**Kick-off: mini bolt cutter**

Fitters, fencers and maintenance crews need to cut wire, nails, small screws and light chain where a full-size cutter won't go. They want a one-handed mini bolt cutter that lives in a pocket or tool box. We plan for 100,000 a year.

**Cutting**
- It parts soft steel wire of 3.5 mm in one squeeze. Take 4.5 kN between the edges for this. It also parts hard wire of 2 mm.
- The hand gives at most 400 N, at the middle of the grips.
- The same 400 N on work that won't part must do no lasting damage.
- The edges have 58 HRC or more, and the tool lasts 10,000 cuts in the 3.5 mm wire.
- Snapping it shut empty must not batter the edges.

**Handling**
- The jaws open at least 5 mm at the tips.
- Fully open, the tool spans no more than 105 mm across the middle of the grips.
- It opens by itself when the hand relaxes, and closing it empty takes no more than 20 N there.
- It locks closed for carrying. The user can lock and free it without tools, and a squeeze alone must not free it.

**Size**
- Locked, it is at most 225 mm long, 80 mm wide and 20 mm thick over everything that sticks out.
- It weighs no more than 300 g.

**Environment**
- It lies in vans and tool boxes, sometimes damp. Users will oil it now and then.

The tool couples to no other equipment. Processes and suppliers are open.

---

**How much leverage, and where**

The wire needs 4.5 kN and the hand gives 400 N, so I need at least 11.25:1 at the middle of the grips, plus something for friction. I use compound levers: two jaws that rock on rivets in a pair of straps, and two handles that meet on a centre rivet and spread the jaws' tails.

The jaw has 33 mm from strap rivet to tail rivet. The lever that matters most is the short one, from centre rivet to tail rivet. I make it 17 mm along the tool, with the hand 78 mm behind the centre rivet. With the edges half through a 3.5 mm wire, the short lever has grown to 18.8 mm and the wire sits 10.4 mm ahead of the strap rivets. The hand force is then 4,500 × 10.4 × 18.8 / (33 × 78) = 342 N. Rivet friction should add about a tenth.

A 25 mm short lever would need over 450 N. A 10 mm one would cut easily, but a full squeeze would then put 400 × 78 / 10 = 3.1 kN on each jaw's tail instead of 1.84 kN, and the jaw is already the most stressed piece. So 17 mm stays.

The worst load comes from thin work that won't part, pushed back against the straps 7.25 mm ahead of the strap rivets. The edges then press with 1.84 × 33 / 7.25 = 8.4 kN, and each strap rivet carries that plus the tail force, 10.2 kN.

**Keeping the jaws in step**

Five bodies on five pivots have two freedoms, 3 × 4 − 2 × 5, so one jaw could run ahead of the other. Gear teeth between the jaws would cure it, but a tooth needs a gap opposite, and the jaws would no longer be mirror images from one blank. I put a bought 4 × 4 mm bearing roller between them instead, in facing seats on the line of the strap rivets.

The price is a notch in each jaw on its tension side. At the 4.5 kN cut the plain bending stress there is about 250 MPa, and I estimate a peak near 830 MPa at the notch. A full squeeze on work that won't part raises the tail force from 1.42 to 1.84 kN, and the peak to about 1,075 MPa. That is too close to the yield of a tough 38 HRC body, so the seat is hardened along with the edge.

**Jaws and head**

The jaws are 4 mm 58CrV4, a chrome-vanadium steel with about 0.6% carbon. They are blanked soft, hardened, and tempered to 38 HRC clamped flat. The holes are reamed, the bevel is milled, and the edge and seat are induction hardened, tempered at 180 °C and ground. The edge hardens to about 62 HRC and loses about 3 in tempering, which leaves 59. 42CrMo4 is tougher, but gives only 56 HRC at the edge, which is too soft for the brief. Tool steel hardened right through would give a hard edge too, but also a brittle jaw round the notch and the pivot hole.

The body's 38 HRC is for the full squeeze on work that won't part. At 32 HRC I estimate that the rim of the pivot hole would pass yield by about 9% in a thin layer. 38 HRC is about 18% stronger and brings the rim to 1.09 / 1.18 = 92% of yield, but wears the reamers and milling cutters faster.

The edge is 18 mm long with a 68° included angle and a 0.4 mm land. It ends under the straps even with the jaws wide open, so work pushed right back still lies on it.

Two 3 mm straps of C45, blanked, hardened and tempered, hold the head. Each takes 5.1 kN over (14.5 − 6) × 3 mm, or 200 MPa, against a yield of about 490. Their holes are 20.4 mm apart where the jaws' are 20.5 mm, because the cut takes up 0.1 mm of rivet play. The strap rivets have shoulders at both ends that space the straps 4.15 mm apart, so spinning the ends can't clamp the jaws.

**Handles that overlap without twisting the jaws**

A flat 4 mm bar would be about as strong in bending as a channel. But it would lie beside the jaw, and the 1.84 kN at the tail, about 4 mm off centre, would twist the jaws out of line. A channel straddles the tail and puts the rivet in double shear.

I fold it from 2 mm S355 sheet, 4.2 mm wide inside. One ear of each handle is embossed outward by 2.2 mm, so two handles from the same dies interleave when one is turned over. They differ only in which holes are small for the rivets' tenons. The weakest section is at the stop's notch: 400 N × 51 mm over about 127 mm³ is 160 MPa. Pressed at the very end of the grip, the same force gives about 295 MPa, against a yield of 355.

The tail and centre rivets are cold headed from 23MnB4, with one shoulder each that stands on the lowest wall. The joints stay free however hard the tail is spun.

**Both ends of the stroke**

Opening ends when the handles' noses meet, at 17° each. The jaws are then 9.6° open.

Closing ends on an M3 screw in the near handle, which lands on an anvil in the far one. I set it one turn, 0.5 mm, short of touching as the empty edges meet. The squeeze first takes up the rivets' play and presses the edges together, by my estimate with about 1 kN, and the screw takes the rest. Screw block and anvil come from one blanked shape, staked into notches whose floors carry the load. A bought M3 nut locks the screw.

A torsion spring of 1.5 mm wire sits round the centre rivet, with a long leg in each channel. At about 7.6 N mm per degree, with 8° left at full opening and 34° more when shut, it gives 61 to 320 N mm. That is 0.8 to 4.1 N at mid-grip.

For carrying, a wire loop on the near grip drops into a notched hook on the far one. Latched, each handle stands 2.5° from shut, so the spring holds the loop in its notch. The user squeezes a little and swings the loop off. Its tips are 0.1 mm tight in their holes, to keep it where it is put.

**Grips**

These are injection-moulded PP sleeves with a 1.2 mm TPE pad as a second shot. A sleeve closed all round can't spread open, so it can hold by a press fit: three ribs pinch the steel, and 22 barbs on each handle's edges bite into the plastic. Pull-off is to be tested after the PP has crept. The mould parts in the tool's middle plane, with a slide for the pocket. Blind core-outs thin the guards and the hook.

The steel pieces made here are blackened and oiled against damp.

**Assembly**

Lower strap, strap rivets, jaws, greased roller, upper strap; spin the rivets. Interleave the handles wide open round the spring, where it is almost slack, and set the centre rivet. Slide the handles over the jaws' tails and set the tail rivets. Stake the anvil and the block with its screw and nut, then adjust the screw with the edges squeezed shut. Press on the grips, spring in the latch, oil, and cut a test wire.

**Check against the brief**

- 3.5 mm wire at 400 N: 342 N worked out, about 375 N with friction. To be tested, as the margin is thin; past 400 N, the 17 mm lever must be shortened.
- 2 mm hard wire: to be tested.
- 400 N on work that won't part: not shown yet. Handles and straps hold, but the rim of the jaw's pivot hole reaches 92% of yield by estimate. To be tested, as the margin is thin; if the rim yields, the jaw needs more steel there. The strap rivets' tenons see 5,100 / 28.3 = 180 MPa in shear; their bending, and the steel's strength as headed, must be worked out before release.
- Edge hardness: open, as 62 − 3 = 59 HRC against 58 is an estimate. To be measured on the first jaws; if they are softer, the edge needs a cooler temper.
- 10,000 cuts: to be tested, above all for cracks at the roller seat, as 58CrV4 is less tough than 42CrMo4.
- Empty closing: limited by the stop; to be tested.
- Tip opening: met, 8.1 mm against at least 5.
- Open span: met, 93 mm against 105.
- Self-opening: to be tested, as only 0.8 N is left at full opening to beat the joints' friction. If it sticks, the spring needs more preload.
- Closing force: met by calculation, 4.1 N shut against 20.
- Locking closed without tools: met. That a squeeze alone leaves the loop in place rests on the drag of its tips in the plastic: to be tested, also on aged grips. If creep frees it, the loop needs a catch.
- Locked size: met, 201 mm long, 70 mm over the finger guards and 16.5 mm over the guards and the centre rivet's head, against 225, 80 and 20.
- Mass: met, about 250 g by estimate against 300.
- Damp: to be tested. Blackening needs its oil, so the pads need an oil-resistant TPE grade, still to be chosen.
- 100,000 a year: cycle times for hardening, grinding and setting the screw are still to be worked out.

Two faults stay open. The jaws' 0.15 mm of end play keeps them free on the shortest rivet, but in the loosest tools the edges can be forced just past each other at the tips. The rivets' shoulder length must be held closer, so that this play can shrink. And a knock can slide the spring's coil forward by a few millimetres; its legs still bear there, but the centre rivet needs a sleeve to hold the coil, which isn't in the model yet.

design.py (build123d, millimetres) builds the pieces and their assembly, and ends with product, the parts list, where each made piece names the folder of its shop programs. Its other words: bodies: what moves as one, the first standing still; joins: how the copies of a body hold; joints: a tree, each at 0 in the pose drawn; after: joints that move first; holds_by: the pair that keeps a setting, or hand, or load; stops: copies that meet at the end of a range; loops: pins that close a linkage; springs: their two ends; order: each copy with the way it comes from, and how far; show: about six seconds of the product at work; set: formed after fitting; along: threaded on before the wire is fixed; in_place: wound, tied or threaded where it sits; yearly: how many are made in a year; spec: the ratings, loads, sizes and flows of such a product.

FILE: design.py
"""Mini bolt cutter, 200 mm: compound levers, return spring, closing stop and wire latch."""
from functools import cache
from math import asin, atan2, cos, degrees, hypot, radians, sin, sqrt, tan

from build123d import *


# Outlines are lists of corners (x, y, radius); z = 0 is the tool's middle plane.
EDGE_BREAK = 0.4  # die roll and tumbling, round the jaws and straps

# Jaws: origin at the tip, x along the cutting edge
JAW_T = 4
PIVOT, EYE = (23.5, 10.25), (56.5, 12.25)
PIVOT_D, HOLE_D, RIVET_PLAY = 7, 5, 0.1  # at the straps, and at the handles' three pivots
EDGE_Z, BEVEL = -1.2, 34
EDGE_LENGTH, RUN_OUT = 18, 1.5  # the edge ends between the straps, so these stop the wire on it
LAND = 0.4  # between the long bevel and a short one underneath
ROLLER_D, SEAT_R, SEAT_FLANK = 4, 2.05, 25  # a roller between the jaws keeps them in step
SEAT_APEX, SEAT_MOUTH = SEAT_R / sin(radians(SEAT_FLANK)), 0.4
SEAT_HALF = (SEAT_APEX - SEAT_MOUTH) * tan(radians(SEAT_FLANK))
SEAT = [(PIVOT[0] - SEAT_HALF, SEAT_MOUTH, 0.5), (PIVOT[0], SEAT_APEX, SEAT_R), (PIVOT[0] + SEAT_HALF, SEAT_MOUTH, 0.5)]
JAW = [(0, 0, 0), (EDGE_LENGTH + RUN_OUT, 0, 0), *SEAT, (27.5, 1, 2), (30, 3, 2), (62, 7.3, 5), (62, 17.6, 5),
       (43, 17.6, 80), (20, 20.8, 20), (7.5, 12.6, 40), (0, 3.4, 2)]

# Straps: one above the jaws, and a like one below
STRAP_T, STRAP_W, STRAP_CORNER, STRAP_PEAK = 3, 14.5, 16, 19.5
STRAP = [(s * x, s * y, r) for s in (1, -1)
         for x, y, r in ((STRAP_W / 2, STRAP_CORNER, 1.5), (0, STRAP_PEAK, 14), (-STRAP_W / 2, STRAP_CORNER, 1.5))]
STRAP_GAP = JAW_T + 0.15  # holds the ground jaws land to land, and leaves them free on the shortest rivet
STRAP_PITCH = 2 * PIVOT[1] - RIVET_PLAY  # the cut takes up the play, as drawn, and the edges then meet from root to tip

# Handles: origin at the centre rivet, x along the channel's back
SHEET, BEND_R = 2, 1.6
GAP = JAW_T + 0.2  # inside the channel
WALL_Z = GAP / 2 + SHEET
BACK, BACK_START, MOUTH = 21.8, -13, 7
TAIL, NOSE_R, EAR_R = (-17, EYE[1]), 6.7, 6
NOSE = [(BACK_START, TAIL[1] + NOSE_R, 1), (TAIL[0] - NOSE_R, TAIL[1] + NOSE_R, 6.5), (TAIL[0] - NOSE_R, 6.75, 6.5)]
EAR = [(-EAR_R, 3.4, 1.5), (-EAR_R, -EAR_R, 5.5), (0.5, -EAR_R, 2), (16, MOUTH, 22)]
SHANK_START, SHANK_END, SHANK_EDGE, SHANK_RAKE = 36.5, 104, 8.6, 3.5  # inside the grip
BARBS = range(46, 97, 5)  # along both edges of the shank; its rake gives each one fresh plastic to bite
BARB_H, BARB_BITE = 0.4, 0.25
BARB = [(0, 0), (0, -BARB_H), (1, -BARB_H), (3, 0)]  # square in front, a ramp behind
EAR_LIFT, EAR_SLOPE, EAR_BEND_R = SHEET + 0.2, 40, 1  # one ear is embossed to pass over the other handle
EMBOSS = [(-11.5, -16, 6), (30, -16, 6), (30, -2, 6), (-11.5, 21, 11)]
FORM_EDGE, FORM_EXTRA = -20, 5  # how far the channel's form runs past its outline

# Shoulder rivets: each is spun tight on its tenon, and the journal's length keeps the joint free
STRAP_TENON, TENON = 6, 4  # in the straps, and in the handles' lowest walls
# Hole, tenon, grip, the tenon's length below and above, and the head's diameter and height
STRAP_RIVET = (PIVOT_D, STRAP_TENON, STRAP_GAP + 2 * STRAP_T, STRAP_T, STRAP_T, 8, 2.8)
TAIL_RIVET = (HOLE_D, TENON, 2 * WALL_Z, SHEET, 0, 8, 2.8)
CENTRE_RIVET = (HOLE_D, TENON, 2 * (WALL_Z + EAR_LIFT), SHEET, 0, 7, 2.2)
# Which wall of a handle is the lower one, as the near handle lies turned over, and that wall's holes
FAR_HOLES, NEAR_HOLES = (-1, {TAIL: TENON, (0, 0): HOLE_D}), (1, {TAIL: TENON, (0, 0): TENON})
RIM = 0.5
SET_SPREAD, SET_H = 2.5, 1.7  # the heads that are spun on underneath

# Closing stop: a screw in the near handle lands on an anvil in the far one. It stands one turn short as the edges
# meet, so it lands only when the squeeze has taken up the rivets' play and presses the edges together
STOP_X, STOP_FACE = 30.5, 5.4
BLOCK_W, BLOCK_T = 7, 3  # the anvil and the screw's block lie on the floor of a notch in both walls
UNDERCUT, STAKE_H, STAKE_VEE = 0.5, 0.25, 1.2  # a vee punch spreads their ends into the notch and over it
DOVETAIL = [(STOP_X + s * x, y, 0.3) for s in (-1, 1)
            for x, y in ((BLOCK_W / 2, MOUTH), (BLOCK_W / 2 + UNDERCUT, STOP_FACE + BLOCK_T))[::-s]]
SCREW_D, SCREW_PITCH, SCREW_LENGTH, SCREW_NECK = 3, 0.5, 10, 1  # M3
SCREW_HEAD_D, SCREW_HEAD_H, SCREW_FLAT = 4.6, 3, 3
SCREW_AF = 4  # two flats for a spanner
NUT_AF, NUT_H = 5.5, 2.4  # ISO 4032 M3, without its chamfers

# Return spring
SPRING_WIRE, COIL_R, COIL_PITCH = 1.5, 6, 1.55  # a torsion coil of music wire on the centre rivet
COIL_X = COIL_R - (SPRING_WIRE + HOLE_D) / 2  # the legs' thrust keeps the coil hooked against the rivet
LEG_TIP = (95, 18.8)  # bears on the back of each channel; the long legs take over half of the wind-up
PRELOAD = 8  # degrees of wind-up left at full opening

# Grips, in the handles' coordinates
DRAFT, CORE_DRAFT, INNER_R = 1.5, 1, 1
# Sections: inner point, outer point, half thickness at each, radius at the back
GRIP = [((30, 7.4), (24.8, 30), 6.6, 6.6, 1.6),
        ((31, 7.4), (25.4, 32.4), 7.6, 7.5, 2.2),
        ((33, 7.4), (28, 33.8), 8, 7.8, 2.6),
        ((35.5, 7.4), (31, 32), 7.8, 7.8, 3),
        ((38, 7.5), (32.7, 27.8), 7.5, 7.6, 3.5),
        ((41.5, 7.6), (36, 25.3), 7.2, 7.4, 4.2),
        ((47, 7.8), (44, 25), 6.8, 7.4, 5.2),
        ((56, 8.2), (55, 24.9), 6.5, 7.7, 6),
        ((72, 9), (72, 24.7), 6.4, 7.8, 6.2),
        ((90, 10), (90, 24.4), 6.4, 7.7, 6.2),
        ((103, 10.5), (105, 24), 6.4, 7.5, 6.2),
        ((110, 10.4), (113.5, 23), 6.3, 7.1, 5.8),
        ((114, 10), (119, 20.6), 6.3, 6.7, 4.6),
        ((116, 9.5), (121.7, 17.2), 6.2, 6.3, 3.5)]
COLLAR = [(26, 7.6, 1.2), (33, 7.6, 0), (26.5, 28.5, 0), (24.5, 25.6, 2), (21.2, 25.6, 1.5)]
COLLAR_H, COLLAR_R = 6.3, 0.9
WINDOW_END, WINDOW_H = 36.5, 4.5  # lets the grip pass the stop
POCKET_START, POCKET_END = 12, 117  # runs on past a shoulder for the shank's end, to core out the grip
POCKET_DRAFT, POCKET_END_BACK, POCKET_END_INSET = 0.55, 19, 1.6
RIB_Y, RIB_W, GRIP_FIT = 15.5, 2, 0.1  # ribs pinch the shank's flanks and back by this from collar to end
PAD = [(42, 30, 0), (48.5, 12.6, 11), (80, 13.3, 200), (108.5, 16, 9), (114, 30, 0)]
PAD_T = 1.2
HOOK_H, NOTCH, NOTCH_D = 4, (123.6, 13.4), 2.2
HOOK = [(114.2, 11.2, 0), (124.4, 2.3, 0.7), (126.4, 14.1, 0.7), (122, 13.5, 0), (119, 17, 0)]
LUG_H, HINGE = 2.8, (124.2, 9.7)
HINGE_D = 1.4  # tight on the latch's tips, so that it stays where it is put
LUG = [(116, 11, 0), (120.8, 5.3, 0.8), (122.3, 6.4, 1), (127.3, 4.8, 2.5), (126.6, 13.2, 5), (121.5, 17.5, 0)]
END_R = 0.5  # round the hook and the lug
LUG_WEB = 0.7  # between the latch's two tips
# Core-outs: outline, and how far past the middle plane they reach
GUARD_CORE = ([(28.3, 23.7, 0.8), (31.8, 23.7, 0.8), (28.8, 30.8, 0.6), (27.2, 30.8, 0.6)], 4)
HOOK_CORE = ([(118.5, 10.8, 0.6), (123, 7, 0.6), (123.7, 10.8, 0.6)], 1.5)
HOOK_CORING, LUG_CORING = (-1, [GUARD_CORE, HOOK_CORE]), (1, [GUARD_CORE])  # the near grip lies turned over

# Latch
LATCH_WIRE, LATCH_W, LATCH_R, LATCH_TIP = 1.5, 12.8, 3, 3
LATCH_SWING = (-210, 83)  # until its legs meet the grip's shoulder, either way

# Linkage: a handle's angle from shut
AJAR, UNHOOKED = 2.5, 2  # latched, and squeezed until the latch clears its notch
LINK, LINK_ANGLE = hypot(*TAIL), degrees(atan2(TAIL[1], -TAIL[0]))
FULL_OPEN = round(LINK_ANGLE - degrees(asin(NOSE_R / LINK)))  # the noses meet
ARM = Vector(EYE) - Vector(PIVOT)
REACH = Vector(LEG_TIP).rotate(Axis.Z, AJAR) - Vector(COIL_X, 0)
LEG = sqrt(REACH.length**2 - COIL_R**2)
LEG_ANGLE = degrees(atan2(REACH.Y, REACH.X) - atan2(COIL_R, LEG))
WRAP = 540 - 2 * LEG_ANGLE
MIDDLE = max(row[2] for row in GRIP)  # the tool lies on its guards and its centre rivet


def jaw_angle(opening):
    """How far a jaw is open when its handle is open by this angle."""
    eye_y = LINK * sin(radians(LINK_ANGLE - opening))
    return degrees(asin(ARM.Y / ARM.length) - asin((eye_y - PIVOT[1]) / ARM.length))


def swing(opening):
    """How far a handle has turned on its jaw since it was latched."""
    return opening - AJAR + jaw_angle(opening) - jaw_angle(AJAR)


def at(place, *point):
    return (place * Pos(Vector(*point))).position


# Places
HEAD = Pos(0, 0, MIDDLE)
FAR_JAW, NEAR_JAW = (HEAD * Pos(PIVOT[0], s * PIVOT[1]) * Rot(Z=-s * jaw_angle(AJAR)) * Pos(-PIVOT[0], -s * PIVOT[1])
                     for s in (1, -1))
ROLLER = HEAD * Pos(PIVOT[0] - PIVOT[1] * tan(radians(jaw_angle(AJAR))), 0)
CENTRE = HEAD * Pos(at(FAR_JAW, EYE).X + LINK * cos(radians(LINK_ANGLE - AJAR)), 0)
FAR, NEAR = CENTRE * Rot(Z=AJAR), CENTRE * Rot(X=180) * Rot(Z=AJAR)
COIL = CENTRE * Pos(COIL_X, 0)
STOP = Pos(STOP_X, STOP_FACE) * Rot(X=90)
LATCH_SPAN = at(FAR, NOTCH) - at(NEAR, HINGE)
LATCH_LENGTH = LATCH_SPAN.length - (NOTCH_D - LATCH_WIRE) / 2
LATCH = Plane(at(NEAR, HINGE), x_dir=LATCH_SPAN).location


def outline(corners):
    """The face inside a list of corners."""
    with BuildSketch() as face:
        Polygon(*[(x, y) for x, y, _ in corners], align=None)
        for x, y, radius in corners:
            if radius:
                fillet(face.vertices().sort_by_distance((x, y, 0))[0], radius)
    return face.sketch


def make_far_jaw():
    with BuildPart() as jaw:
        extrude(outline(JAW), JAW_T / 2, both=True)
        fillet(jaw.edges().filter_by(Plane.XY), EDGE_BREAK)
        for centre, diameter in ((PIVOT, PIVOT_D), (EYE, HOLE_D)):
            with Locations(centre):
                Hole(diameter / 2)
        for side, end in ((1, EDGE_LENGTH + RUN_OUT), (-1, PIVOT[0])):  # the short bevel runs out into the seat
            with BuildSketch(Plane(Pos(0, 0, EDGE_Z + side * LAND / 2) * Rot(X=90 + side * BEVEL))):
                add(outline([(-1, 0, 0), (end, 0, RUN_OUT), (end, side * JAW_T, 0), (-1, side * JAW_T, 0)]))
            extrude(amount=2 * JAW_T, both=True, mode=Mode.SUBTRACT)
    return jaw.part


def make_near_jaw():
    return mirror(make_far_jaw(), Plane.XZ)


def make_roller():
    with BuildPart() as roller:
        Cylinder(ROLLER_D / 2, JAW_T)
        chamfer(roller.edges().filter_by(GeomType.CIRCLE), 0.2)
    return roller.part


def make_strap():
    with BuildPart() as strap:
        extrude(outline(STRAP), STRAP_T / 2, both=True)
        fillet(strap.edges().filter_by(Plane.XY), EDGE_BREAK)
        with GridLocations(0, STRAP_PITCH, 1, 2):
            Hole(STRAP_TENON / 2)
    return strap.part


def rivet_head(z, d, h):
    """Half the section of a round head that stands on z."""
    rim = z + (RIM if h > 0 else -RIM)
    with BuildSketch() as head:
        with BuildLine():
            Polyline((0, z + h), (0, z), (d / 2, z), (d / 2, rim))
            TangentArc((0, z + h), (d / 2, rim), tangent=(1, 0))
        make_face()
    return head.sketch


def rivet(hole, tenon, grip, below, above, head_d, head_h):
    with BuildPart() as pin:
        Cylinder(tenon / 2, grip)
        with Locations((0, 0, (below - above) / 2)):
            Cylinder((hole - RIVET_PLAY) / 2, grip - below - above)
        revolve(Plane.XZ * rivet_head(grip / 2, head_d, head_h), Axis.Z)
        revolve(Plane.XZ * rivet_head(-grip / 2, tenon + SET_SPREAD, -SET_H), Axis.Z)
    return pin.part


def make_strap_rivet():
    return rivet(*STRAP_RIVET)


def make_tail_rivet():
    return rivet(*TAIL_RIVET)


def make_centre_rivet():
    return rivet(*CENTRE_RIVET)


def channel_section(x, inset, edge=FORM_EDGE, back=BACK):
    """The channel across x, filled in from its back to y = edge, and smaller by inset."""
    y, z, r = back - inset, WALL_Z - inset, BEND_R + SHEET - inset
    return Plane.YZ.offset(x) * outline([(edge, -z, 0), (y, -z, r), (y, z, r), (edge, z, 0)])


def shank_edge(x):
    return SHANK_EDGE + (x - SHANK_START) * tan(radians(SHANK_RAKE))


def channel_form(inset):
    """All that lies within the channel's outside (inset 0) or inside (inset SHEET)."""
    start, end = TAIL[0] - NOSE_R - FORM_EXTRA, SHANK_END + FORM_EXTRA
    with BuildPart() as form:
        loft([channel_section(start, inset, back=BACK + FORM_EXTRA),  # the bend runs out, so the noses stay flat
              channel_section(BACK_START, inset), channel_section(end, inset)], ruled=True)
        with BuildSketch(Plane.XY.offset(WALL_Z - inset)):
            add(outline(EMBOSS))
            if inset:
                offset(amount=-inset * tan(radians(EAR_SLOPE / 2)))
        extrude(amount=EAR_LIFT, taper=90 - EAR_SLOPE)
        fillet(form.faces().sort_by(Axis.Z)[-1].edges(), EAR_BEND_R + SHEET - inset)
        wall = form.faces().filter_by(lambda face: face.inner_wires())[0]
        fillet(wall.inner_wires()[0].edges(), EAR_BEND_R + inset)
    return form.part


def wall_corners():
    """A wall's outline, from the back round the nose and the ear to the shank's end, which has a lead-in for the grip."""
    step = [(SHANK_START - 0.5, MOUTH, 0.8), (SHANK_START, SHANK_EDGE, 0.8)]
    barbs = [(along + x, shank_edge(along + x) + y, 0) for along in BARBS for x, y in BARB]
    end = [(SHANK_END - 3, shank_edge(SHANK_END - 3), 4), (SHANK_END, shank_edge(SHANK_END) + 1, 1)]
    return [*NOSE, *EAR, *DOVETAIL, *step, *barbs, *end]


@cache
def channel():
    with BuildPart() as folded:
        add(channel_form(0))
        add(channel_form(SHEET), mode=Mode.SUBTRACT)
        walls = outline([*wall_corners(), (SHANK_END, BACK + 1, 0), (BACK_START, BACK + 1, 0)])
        extrude(walls, MIDDLE, both=True, mode=Mode.INTERSECT)
    return folded.part


def handle(down, lower_holes):
    """The holes are smaller in the lower wall (z has the sign of down) where it takes a rivet's tenon."""
    with BuildPart() as lever:
        add(channel())
        for centre, diameter in lower_holes.items():
            with Locations(Plane(Vector(*centre, -down * MIDDLE), z_dir=(0, 0, -down))):
                Hole(HOLE_D / 2, MIDDLE)
                Hole(diameter / 2)
    return lever.part


def make_handle():
    return handle(*FAR_HOLES)


def make_near_handle():
    return handle(*NEAR_HOLES)


def make_stop_anvil():
    with BuildPart() as anvil:
        Box(BLOCK_W, 2 * WALL_Z, BLOCK_T, align=(Align.CENTER, Align.CENTER, Align.MAX))
        with BuildSketch(Plane.XZ.offset(WALL_Z)):
            add(outline([(x - STOP_X, STOP_FACE - y, r * (y > MOUTH)) for x, y, r in DOVETAIL]))
        extrude(amount=SHEET, dir=(0, 1, 0))
        with Locations((0, -WALL_Z - STAKE_H, -BLOCK_T / 2)):
            Box(BLOCK_W + 2 * UNDERCUT, STAKE_H, BLOCK_T, align=(Align.CENTER, Align.MIN, Align.CENTER))
            Box(STAKE_VEE, STAKE_VEE, BLOCK_T, rotation=(0, 0, 45), mode=Mode.SUBTRACT)
        split(bisect_by=Plane.XZ)
        mirror(about=Plane.XZ)
    return anvil.part


def make_stop_block():
    with BuildPart() as block:
        add(make_stop_anvil())
        Hole(SCREW_D / 2)  # M3
    return block.part


def make_stop_screw():
    shank, head = SCREW_D / 2, SCREW_HEAD_D / 2
    with BuildPart() as screw:
        with BuildSketch(Plane.XZ):
            add(outline([(0, -SCREW_LENGTH, 0), (shank, -SCREW_LENGTH, 0), (shank, 0, 0.3), (head, head - shank, 2),
                         (head, SCREW_HEAD_H, head - SCREW_FLAT / 2), (0, SCREW_HEAD_H, 0)]))
        revolve(axis=Axis.Z)
        Box(2 * SCREW_HEAD_D, SCREW_AF, 3 * SCREW_LENGTH, mode=Mode.INTERSECT)
    return screw.part


def make_lock_nut():
    with BuildPart() as nut:
        with BuildSketch():
            RegularPolygon(NUT_AF / 2, 6, major_radius=False)
        extrude(amount=NUT_H)
        Hole(SCREW_D / 2)
    return nut.part


def spring_path():
    """The wire's centre line, from the far leg's tip to the near one's."""
    z = COIL_PITCH * WRAP / 720
    with BuildLine() as path:
        coil = Helix(COIL_PITCH, 2 * z, COIL_R, (0, 0, -z), mode=Mode.PRIVATE).rotate(Axis.Z, 90 + LEG_ANGLE)
        Line((REACH.X, REACH.Y, -z), coil @ 0)
        add(coil)
        PolarLine(coil @ 1, LEG, -LEG_ANGLE)
    return path.wire()


def make_return_spring():
    path = spring_path()
    with BuildPart() as spring:
        with BuildSketch(Plane(path @ 0, z_dir=path % 0)):
            Circle(SPRING_WIRE / 2)
        sweep(path=path)
    return spring.part


@cache
def grip_half(skin=0):
    """The upper half of a grip's body, or what lies a skin's depth under its top and back."""
    sections, lean = [], tan(radians(DRAFT))
    for k, (inner, outer, inner_h, outer_h, r) in enumerate(GRIP):
        across = Vector(outer) - Vector(inner)
        w, a, b = across.length - skin, inner_h - skin, outer_h - skin
        plane = Plane(Vector(inner), x_dir=across, z_dir=across.cross(Vector(0, 0, 1)))
        tilt = Rot(X={0: DRAFT, len(GRIP) - 1: -DRAFT}.get(k, 0))  # draft on both end faces
        sections.append(plane * tilt * outline([(0, 0, 0), (w, 0, 0), (w - b * lean, b, r - skin), (a * lean, a, INNER_R)]))
    with BuildPart() as half:
        loft(sections)
    return half.part


@cache
def pad_recess():
    """What the pad takes out of a grip's upper half."""
    with BuildPart() as recess:
        extrude(outline(PAD), MIDDLE, taper=-DRAFT)
        add(grip_half(PAD_T), mode=Mode.SUBTRACT)
    return recess.part


def pocket():
    """The room in a grip for the handle's shank, and the window for the stop."""
    def sections(*rows):
        return [channel_section(x, inset, shank_edge(x) - BARB_H + BARB_BITE, back) for x, inset, back in rows]

    flare = (SHANK_END - POCKET_START) * tan(radians(POCKET_DRAFT))
    with BuildPart() as room:
        loft(sections((POCKET_START, GRIP_FIT / 2 - flare, BACK), (SHANK_END, GRIP_FIT / 2, BACK)))
        with BuildSketch(Plane.YZ):
            with Locations((RIB_Y, 0)):
                Rectangle(RIB_W, 2 * MIDDLE)
                Rectangle(2 * MIDDLE, RIB_W)
        extrude(amount=SHANK_END, mode=Mode.SUBTRACT)
        loft(sections((POCKET_START, GRIP_FIT, BACK), (SHANK_END, GRIP_FIT, BACK)))
        loft(sections((SHANK_END, SHEET / 4, BACK - SHEET), (POCKET_END, POCKET_END_INSET, POCKET_END_BACK)))
        with BuildSketch(Plane.YZ.offset(WINDOW_END)):
            Rectangle(SHANK_EDGE + 0.2, 2 * WINDOW_H, align=(Align.MIN, Align.CENTER))
        extrude(amount=POCKET_START - WINDOW_END, taper=-POCKET_DRAFT)
    return room.part


def boss(corners, height, radius):
    """A flat moulded shape on the parting plane, with draft and a rounded top edge."""
    with BuildPart() as shape:
        extrude(outline(corners), height)
        draft(shape.faces().filter_by(Axis.Z, reverse=True), Plane.XY, DRAFT)
        fillet(shape.edges().group_by(Axis.Z)[-1], radius)
    return shape.part


def hook():
    """The upper half of the far grip's end, notched for the latch's crossbar."""
    with BuildPart() as end:
        add(boss(HOOK, HOOK_H, END_R))
        with BuildSketch():
            with Locations(NOTCH):
                Circle(NOTCH_D / 2)
        extrude(amount=HOOK_H, taper=-DRAFT, mode=Mode.SUBTRACT)
    return end.part


def lug():
    """The upper half of the near grip's end, with the hole for a tip of the latch."""
    with BuildPart() as end:
        add(boss(LUG, LUG_H, END_R))
        with Locations((*HINGE, LUG_H)):
            Hole(HINGE_D / 2, LUG_H - LUG_WEB / 2)
    return end.part


def grip_outside(*ends):
    """The upper half of a grip's collar, body and end, solid and with the pad's recess filled."""
    with BuildPart() as half:
        add([boss(COLLAR, COLLAR_H, COLLAR_R), grip_half(), *ends])
    return half.part


def core_outs(down, cores):
    """Blind pockets in a grip's thick places, from the underside (z has the sign of down)."""
    return [extrude(Pos(0, 0, -down * floor) * outline(corners), MIDDLE + floor, dir=(0, 0, down), taper=-CORE_DRAFT)
            for corners, floor in cores]


def grip(end, coring):
    with BuildPart() as body:
        add(grip_outside(end))
        add(pad_recess(), mode=Mode.SUBTRACT)
        mirror(about=Plane.XY)
        add([pocket(), *core_outs(*coring)], mode=Mode.SUBTRACT)
    return body.part

def make_hook_grip():
    return grip(hook(), HOOK_CORING)


def make_lug_grip():
    return grip(lug(), LUG_CORING)


def make_pad():
    with BuildPart() as pad:
        add(grip_half())
        add(pad_recess(), mode=Mode.INTERSECT)
        mirror(about=Plane.XY)
    return pad.part

def make_latch():
    z, tip = LATCH_W / 2, LATCH_W / 2 - LATCH_R - LATCH_TIP
    with BuildPart() as latch:
        with BuildLine(Plane.XZ):
            FilletPolyline((0, tip), (0, z), (LATCH_LENGTH, z), (LATCH_LENGTH, -z), (0, -z), (0, -tip), radius=LATCH_R)
        with BuildSketch(Plane.XY.offset(tip)):
            Circle(LATCH_WIRE / 2)
        sweep()
    return latch.part


if __name__ == "__main__":
    strap, pad = make_strap(), make_pad()
    strap_rivet, tail_rivet = make_strap_rivet(), make_tail_rivet()
    assembly = Compound(children=[
        FAR_JAW * make_far_jaw(),  # Far jaw-1
        NEAR_JAW * make_near_jaw(),  # Near jaw-1
        ROLLER * make_roller(),  # Roller-1
        *[HEAD * Pos(PIVOT[0], 0, s * (STRAP_GAP + STRAP_T) / 2) * strap for s in (-1, 1)],  # Strap
        *[HEAD * Pos(PIVOT[0], s * STRAP_PITCH / 2) * strap_rivet for s in (1, -1)],  # Strap rivet
        FAR * make_handle(),  # Handle-1
        NEAR * make_near_handle(),  # Near handle-1
        *[Pos(at(side, TAIL)) * tail_rivet for side in (FAR, NEAR)],  # Tail rivet
        CENTRE * make_centre_rivet(),  # Centre rivet-1
        COIL * make_return_spring(),  # Return spring-1
        FAR * STOP * make_stop_anvil(),  # Stop anvil-1
        NEAR * STOP * make_stop_block(),  # Stop block-1
        NEAR * STOP * make_lock_nut(),  # Lock nut-1
        NEAR * STOP * Pos(0, 0, 2 * STOP_FACE - SCREW_PITCH - SCREW_HEAD_H) * make_stop_screw(),  # Stop screw-1
        FAR * make_hook_grip(),  # Hook grip-1
        NEAR * make_lug_grip(),  # Lug grip-1
        *[side * pad for side in (FAR, NEAR)],  # Pad
        LATCH * make_latch(),  # Latch-1
    ])

SHUT, EASED, OPEN = swing(0), swing(UNHOOKED), swing(FULL_OPEN)  # without the rivets' play
JAW_SWING = [jaw_angle(opening) - jaw_angle(AJAR) for opening in (0, FULL_OPEN)]
ROLLER_RUN = [PIVOT[0] - PIVOT[1] * tan(radians(jaw_angle(opening))) - ROLLER.position.X for opening in (FULL_OPEN, 0)]
UP, REAR = (0, 0, 1), (1, 0, 0)
BLACK, ORANGE = "blackened steel", "#f9a01e plastic"
JAW_STEEL = "alloy steel 58CrV4"  # blanked soft, then tempered to a tough 38 HRC; edge and roller seat are hardened
SHEET_STEEL = "structural steel S355"  # the cold-forming grade, S355MC
HEADING_STEEL = "bolt steel 23MnB4"
M3 = {"d": SCREW_D, "pitch": SCREW_PITCH}

product = {
    "name": "Mini bolt cutter",
    "yearly": 100000,
    "pieces": {
        "Far jaw": {"folder": "far_jaw", "material": JAW_STEEL, "finish": BLACK},
        "Near jaw": {"folder": "near_jaw", "material": JAW_STEEL, "finish": BLACK},
        "Roller": {"bought": "cylindrical roller 4 x 4, hardened and ground", "material": "bearing steel 100Cr6",
                   "finish": "steel", "grams": 0.4},
        "Strap": {"folder": "strap", "material": "steel C45", "finish": BLACK},
        "Strap rivet": {"folder": "strap_rivet", "material": HEADING_STEEL, "finish": BLACK, "set": True},
        "Tail rivet": {"folder": "tail_rivet", "material": HEADING_STEEL, "finish": BLACK, "set": True},
        "Centre rivet": {"folder": "centre_rivet", "material": HEADING_STEEL, "finish": BLACK, "set": True},
        "Handle": {"folder": "handle", "material": SHEET_STEEL, "finish": BLACK},
        "Near handle": {"folder": "near_handle", "material": SHEET_STEEL, "finish": BLACK},
        "Return spring": {"folder": "return_spring", "material": "spring steel", "finish": BLACK},
        "Stop anvil": {"folder": "stop_anvil", "material": SHEET_STEEL, "finish": BLACK, "set": True},
        "Stop block": {"folder": "stop_block", "material": SHEET_STEEL, "finish": BLACK, "set": True,
                       "threads": [{**M3, "male": False, "from": [0, 0, 0], "to": [0, 0, -BLOCK_T]}]},
        "Stop screw": {"folder": "stop_screw", "material": HEADING_STEEL, "finish": BLACK,
                       "threads": [{**M3, "male": True, "from": [0, 0, -SCREW_NECK], "to": [0, 0, -SCREW_LENGTH]}]},
        "Lock nut": {"bought": "ISO4032 M3", "finish": BLACK},
        "Hook grip": {"folder": "hook_grip", "material": "PP", "finish": ORANGE},
        "Lug grip": {"folder": "lug_grip", "material": "PP", "finish": ORANGE},
        "Pad": {"folder": "pad", "material": "TPE", "finish": "black rubber"},
        "Latch": {"folder": "latch", "material": "spring steel", "finish": BLACK},
    },
    "bodies": {
        "head": ["Strap-1", "Strap-2", "Strap rivet-1", "Strap rivet-2"],
        "far jaw": ["Far jaw-1"],
        "near jaw": ["Near jaw-1"],
        "roller": ["Roller-1"],
        "far handle": ["Handle-1", "Tail rivet-1", "Stop anvil-1", "Hook grip-1", "Pad-1"],
        "near handle": ["Near handle-1", "Tail rivet-2", "Centre rivet-1", "Stop block-1", "Stop screw-1", "Lock nut-1",
                        "Lug grip-1", "Pad-2", "Return spring-1"],  # the spring floats between both handles
        "latch": ["Latch-1"],
    },
    "joins": [
        *[[f"Strap rivet-{i}", f"Strap-{k}", "stake"] for i in (1, 2) for k in (1, 2)],
        *[[copy, "Handle-1", "stake"] for copy in ("Tail rivet-1", "Stop anvil-1")],
        *[[copy, "Near handle-1", "stake"] for copy in ("Tail rivet-2", "Centre rivet-1", "Stop block-1")],
        ["Hook grip-1", "Handle-1", "press"], ["Lug grip-1", "Near handle-1", "press"],  # on ribs and barbs, up to the shoulder
        ["Pad-1", "Hook grip-1", "overmould"], ["Pad-2", "Lug grip-1", "overmould"],
    ],
    "joints": [
        {"name": "far pivot", "type": "hinge", "on": "head", "moves": "far jaw", "at": at(HEAD, PIVOT), "axis": UP,
         "range": [-JAW_SWING[1], -JAW_SWING[0]]},
        {"name": "near pivot", "type": "hinge", "on": "head", "moves": "near jaw", "at": at(HEAD, PIVOT[0], -PIVOT[1]),
         "axis": UP, "range": JAW_SWING},
        {"name": "squeeze", "type": "hinge", "on": "far jaw", "moves": "far handle", "at": at(FAR, TAIL), "axis": UP,
         "range": [SHUT, OPEN], "after": {"latch": -90}},
        {"name": "near tail", "type": "hinge", "on": "near jaw", "moves": "near handle", "at": at(NEAR, TAIL), "axis": UP,
         "range": [-OPEN, -SHUT]},
        {"name": "roller", "type": "slide", "on": "head", "moves": "roller", "at": ROLLER.position, "axis": REAR,
         "range": ROLLER_RUN},  # it has no guide in the head: the jaws' seats carry it along this line
        # A squeeze to EASED frees the latch; only its swing forward, past 0, needs the tool open
        {"name": "latch", "type": "hinge", "on": "near handle", "moves": "latch", "at": LATCH.position, "axis": UP,
         "range": LATCH_SWING, "after": {"squeeze": OPEN}, "holds_by": ["Latch-1", "Lug grip-1"]},
    ],
    "loops": [
        {"between": ["far handle", "near handle"], "at": CENTRE.position, "axis": UP},
        *[{"between": [jaw, "roller"], "type": "slot", "at": ROLLER.position, "axis": UP, "along": place.y_axis.direction}
          for jaw, place in (("far jaw", FAR_JAW), ("near jaw", NEAR_JAW))],
    ],
    "stops": [
        {"joint": "squeeze", "at": SHUT, "between": ["Far jaw-1", "Near jaw-1"]},
        {"joint": "squeeze", "at": OPEN, "between": ["Handle-1", "Near handle-1"]},
        *[{"joint": "latch", "at": end, "between": ["Latch-1", "Lug grip-1"]} for end in LATCH_SWING],
    ],
    "springs": [{"copy": "Return spring-1", "from": ["far handle", at(COIL, spring_path() @ 0)],
                 "to": ["near handle", at(COIL, spring_path() @ 1)]}],
    "order": [
        {"put": ["Strap-1"]},
        {"put": ["Strap rivet-1", "Strap rivet-2"], "from": UP, "travel": 25},
        *[{"put": [copy], "from": UP, "travel": 20} for copy in ("Far jaw-1", "Near jaw-1", "Roller-1", "Strap-2")],
        # The handles are joined wide open, with the spring almost slack, and not at the latched angle
        {"group": "handles", "steps": [
            {"put": ["Handle-1"]},
            {"put": ["Return spring-1"], "from": spring_path() % 0, "travel": 130},
            {"put": ["Near handle-1"], "path": [(0, -1.5, 0), (spring_path() % 1) * 130]},
            {"put": ["Centre rivet-1"], "from": UP, "travel": 25}]},
        {"put": ["@handles"], "from": REAR, "travel": 30},
        {"put": ["Tail rivet-1", "Tail rivet-2", "Stop anvil-1"], "from": UP, "travel": 25},
        {"group": "stop", "steps": [
            {"put": ["Stop screw-1"]},
            *[{"put": [copy], "from": NEAR.y_axis.direction, "travel": 20} for copy in ("Lock nut-1", "Stop block-1")]]},
        {"put": ["@stop"], "from": UP, "travel": 25},  # the screw is then set and locked with the edges squeezed shut
        {"group": "hook grip", "steps": [{"put": ["Hook grip-1"]}, {"put": ["Pad-1"], "in_place": "poured"}]},
        {"group": "lug grip", "steps": [{"put": ["Lug grip-1"]}, {"put": ["Pad-2"], "in_place": "poured"}]},
        {"put": ["@hook grip"], "from": FAR.x_axis.direction, "travel": 95},
        {"put": ["@lug grip"], "from": NEAR.x_axis.direction, "travel": 95},
        {"put": ["Latch-1"], "in_place": "opened"},
    ],
    "show": [
        {"move": {"squeeze": EASED}, "seconds": 0.3},
        {"move": {"latch": -150}, "seconds": 0.8},
        {"move": {"squeeze": OPEN}, "seconds": 0.8},
        {"move": {"squeeze": SHUT}, "seconds": 1.2},
        {"move": {"squeeze": OPEN}, "seconds": 0.8},
        {"move": {"squeeze": EASED}, "seconds": 1},
        {"move": {"latch": 0}, "seconds": 0.8},
        {"move": {"squeeze": 0}, "seconds": 0.3},
    ],
    "spec": {
        "size": [200, None, None],
        "grams": 250,
        # Soft steel wire of 3.5 mm takes 4.5 kN, 10 mm ahead of the strap rivets; the tips open 5 mm at least
        "work": [{"drive": "squeeze", "by": "hand", "out": "far pivot", "travel": 6, "newtons": 45000}],
        "loads": [{"joint": "squeeze", "newtons": 400}],
    },
}
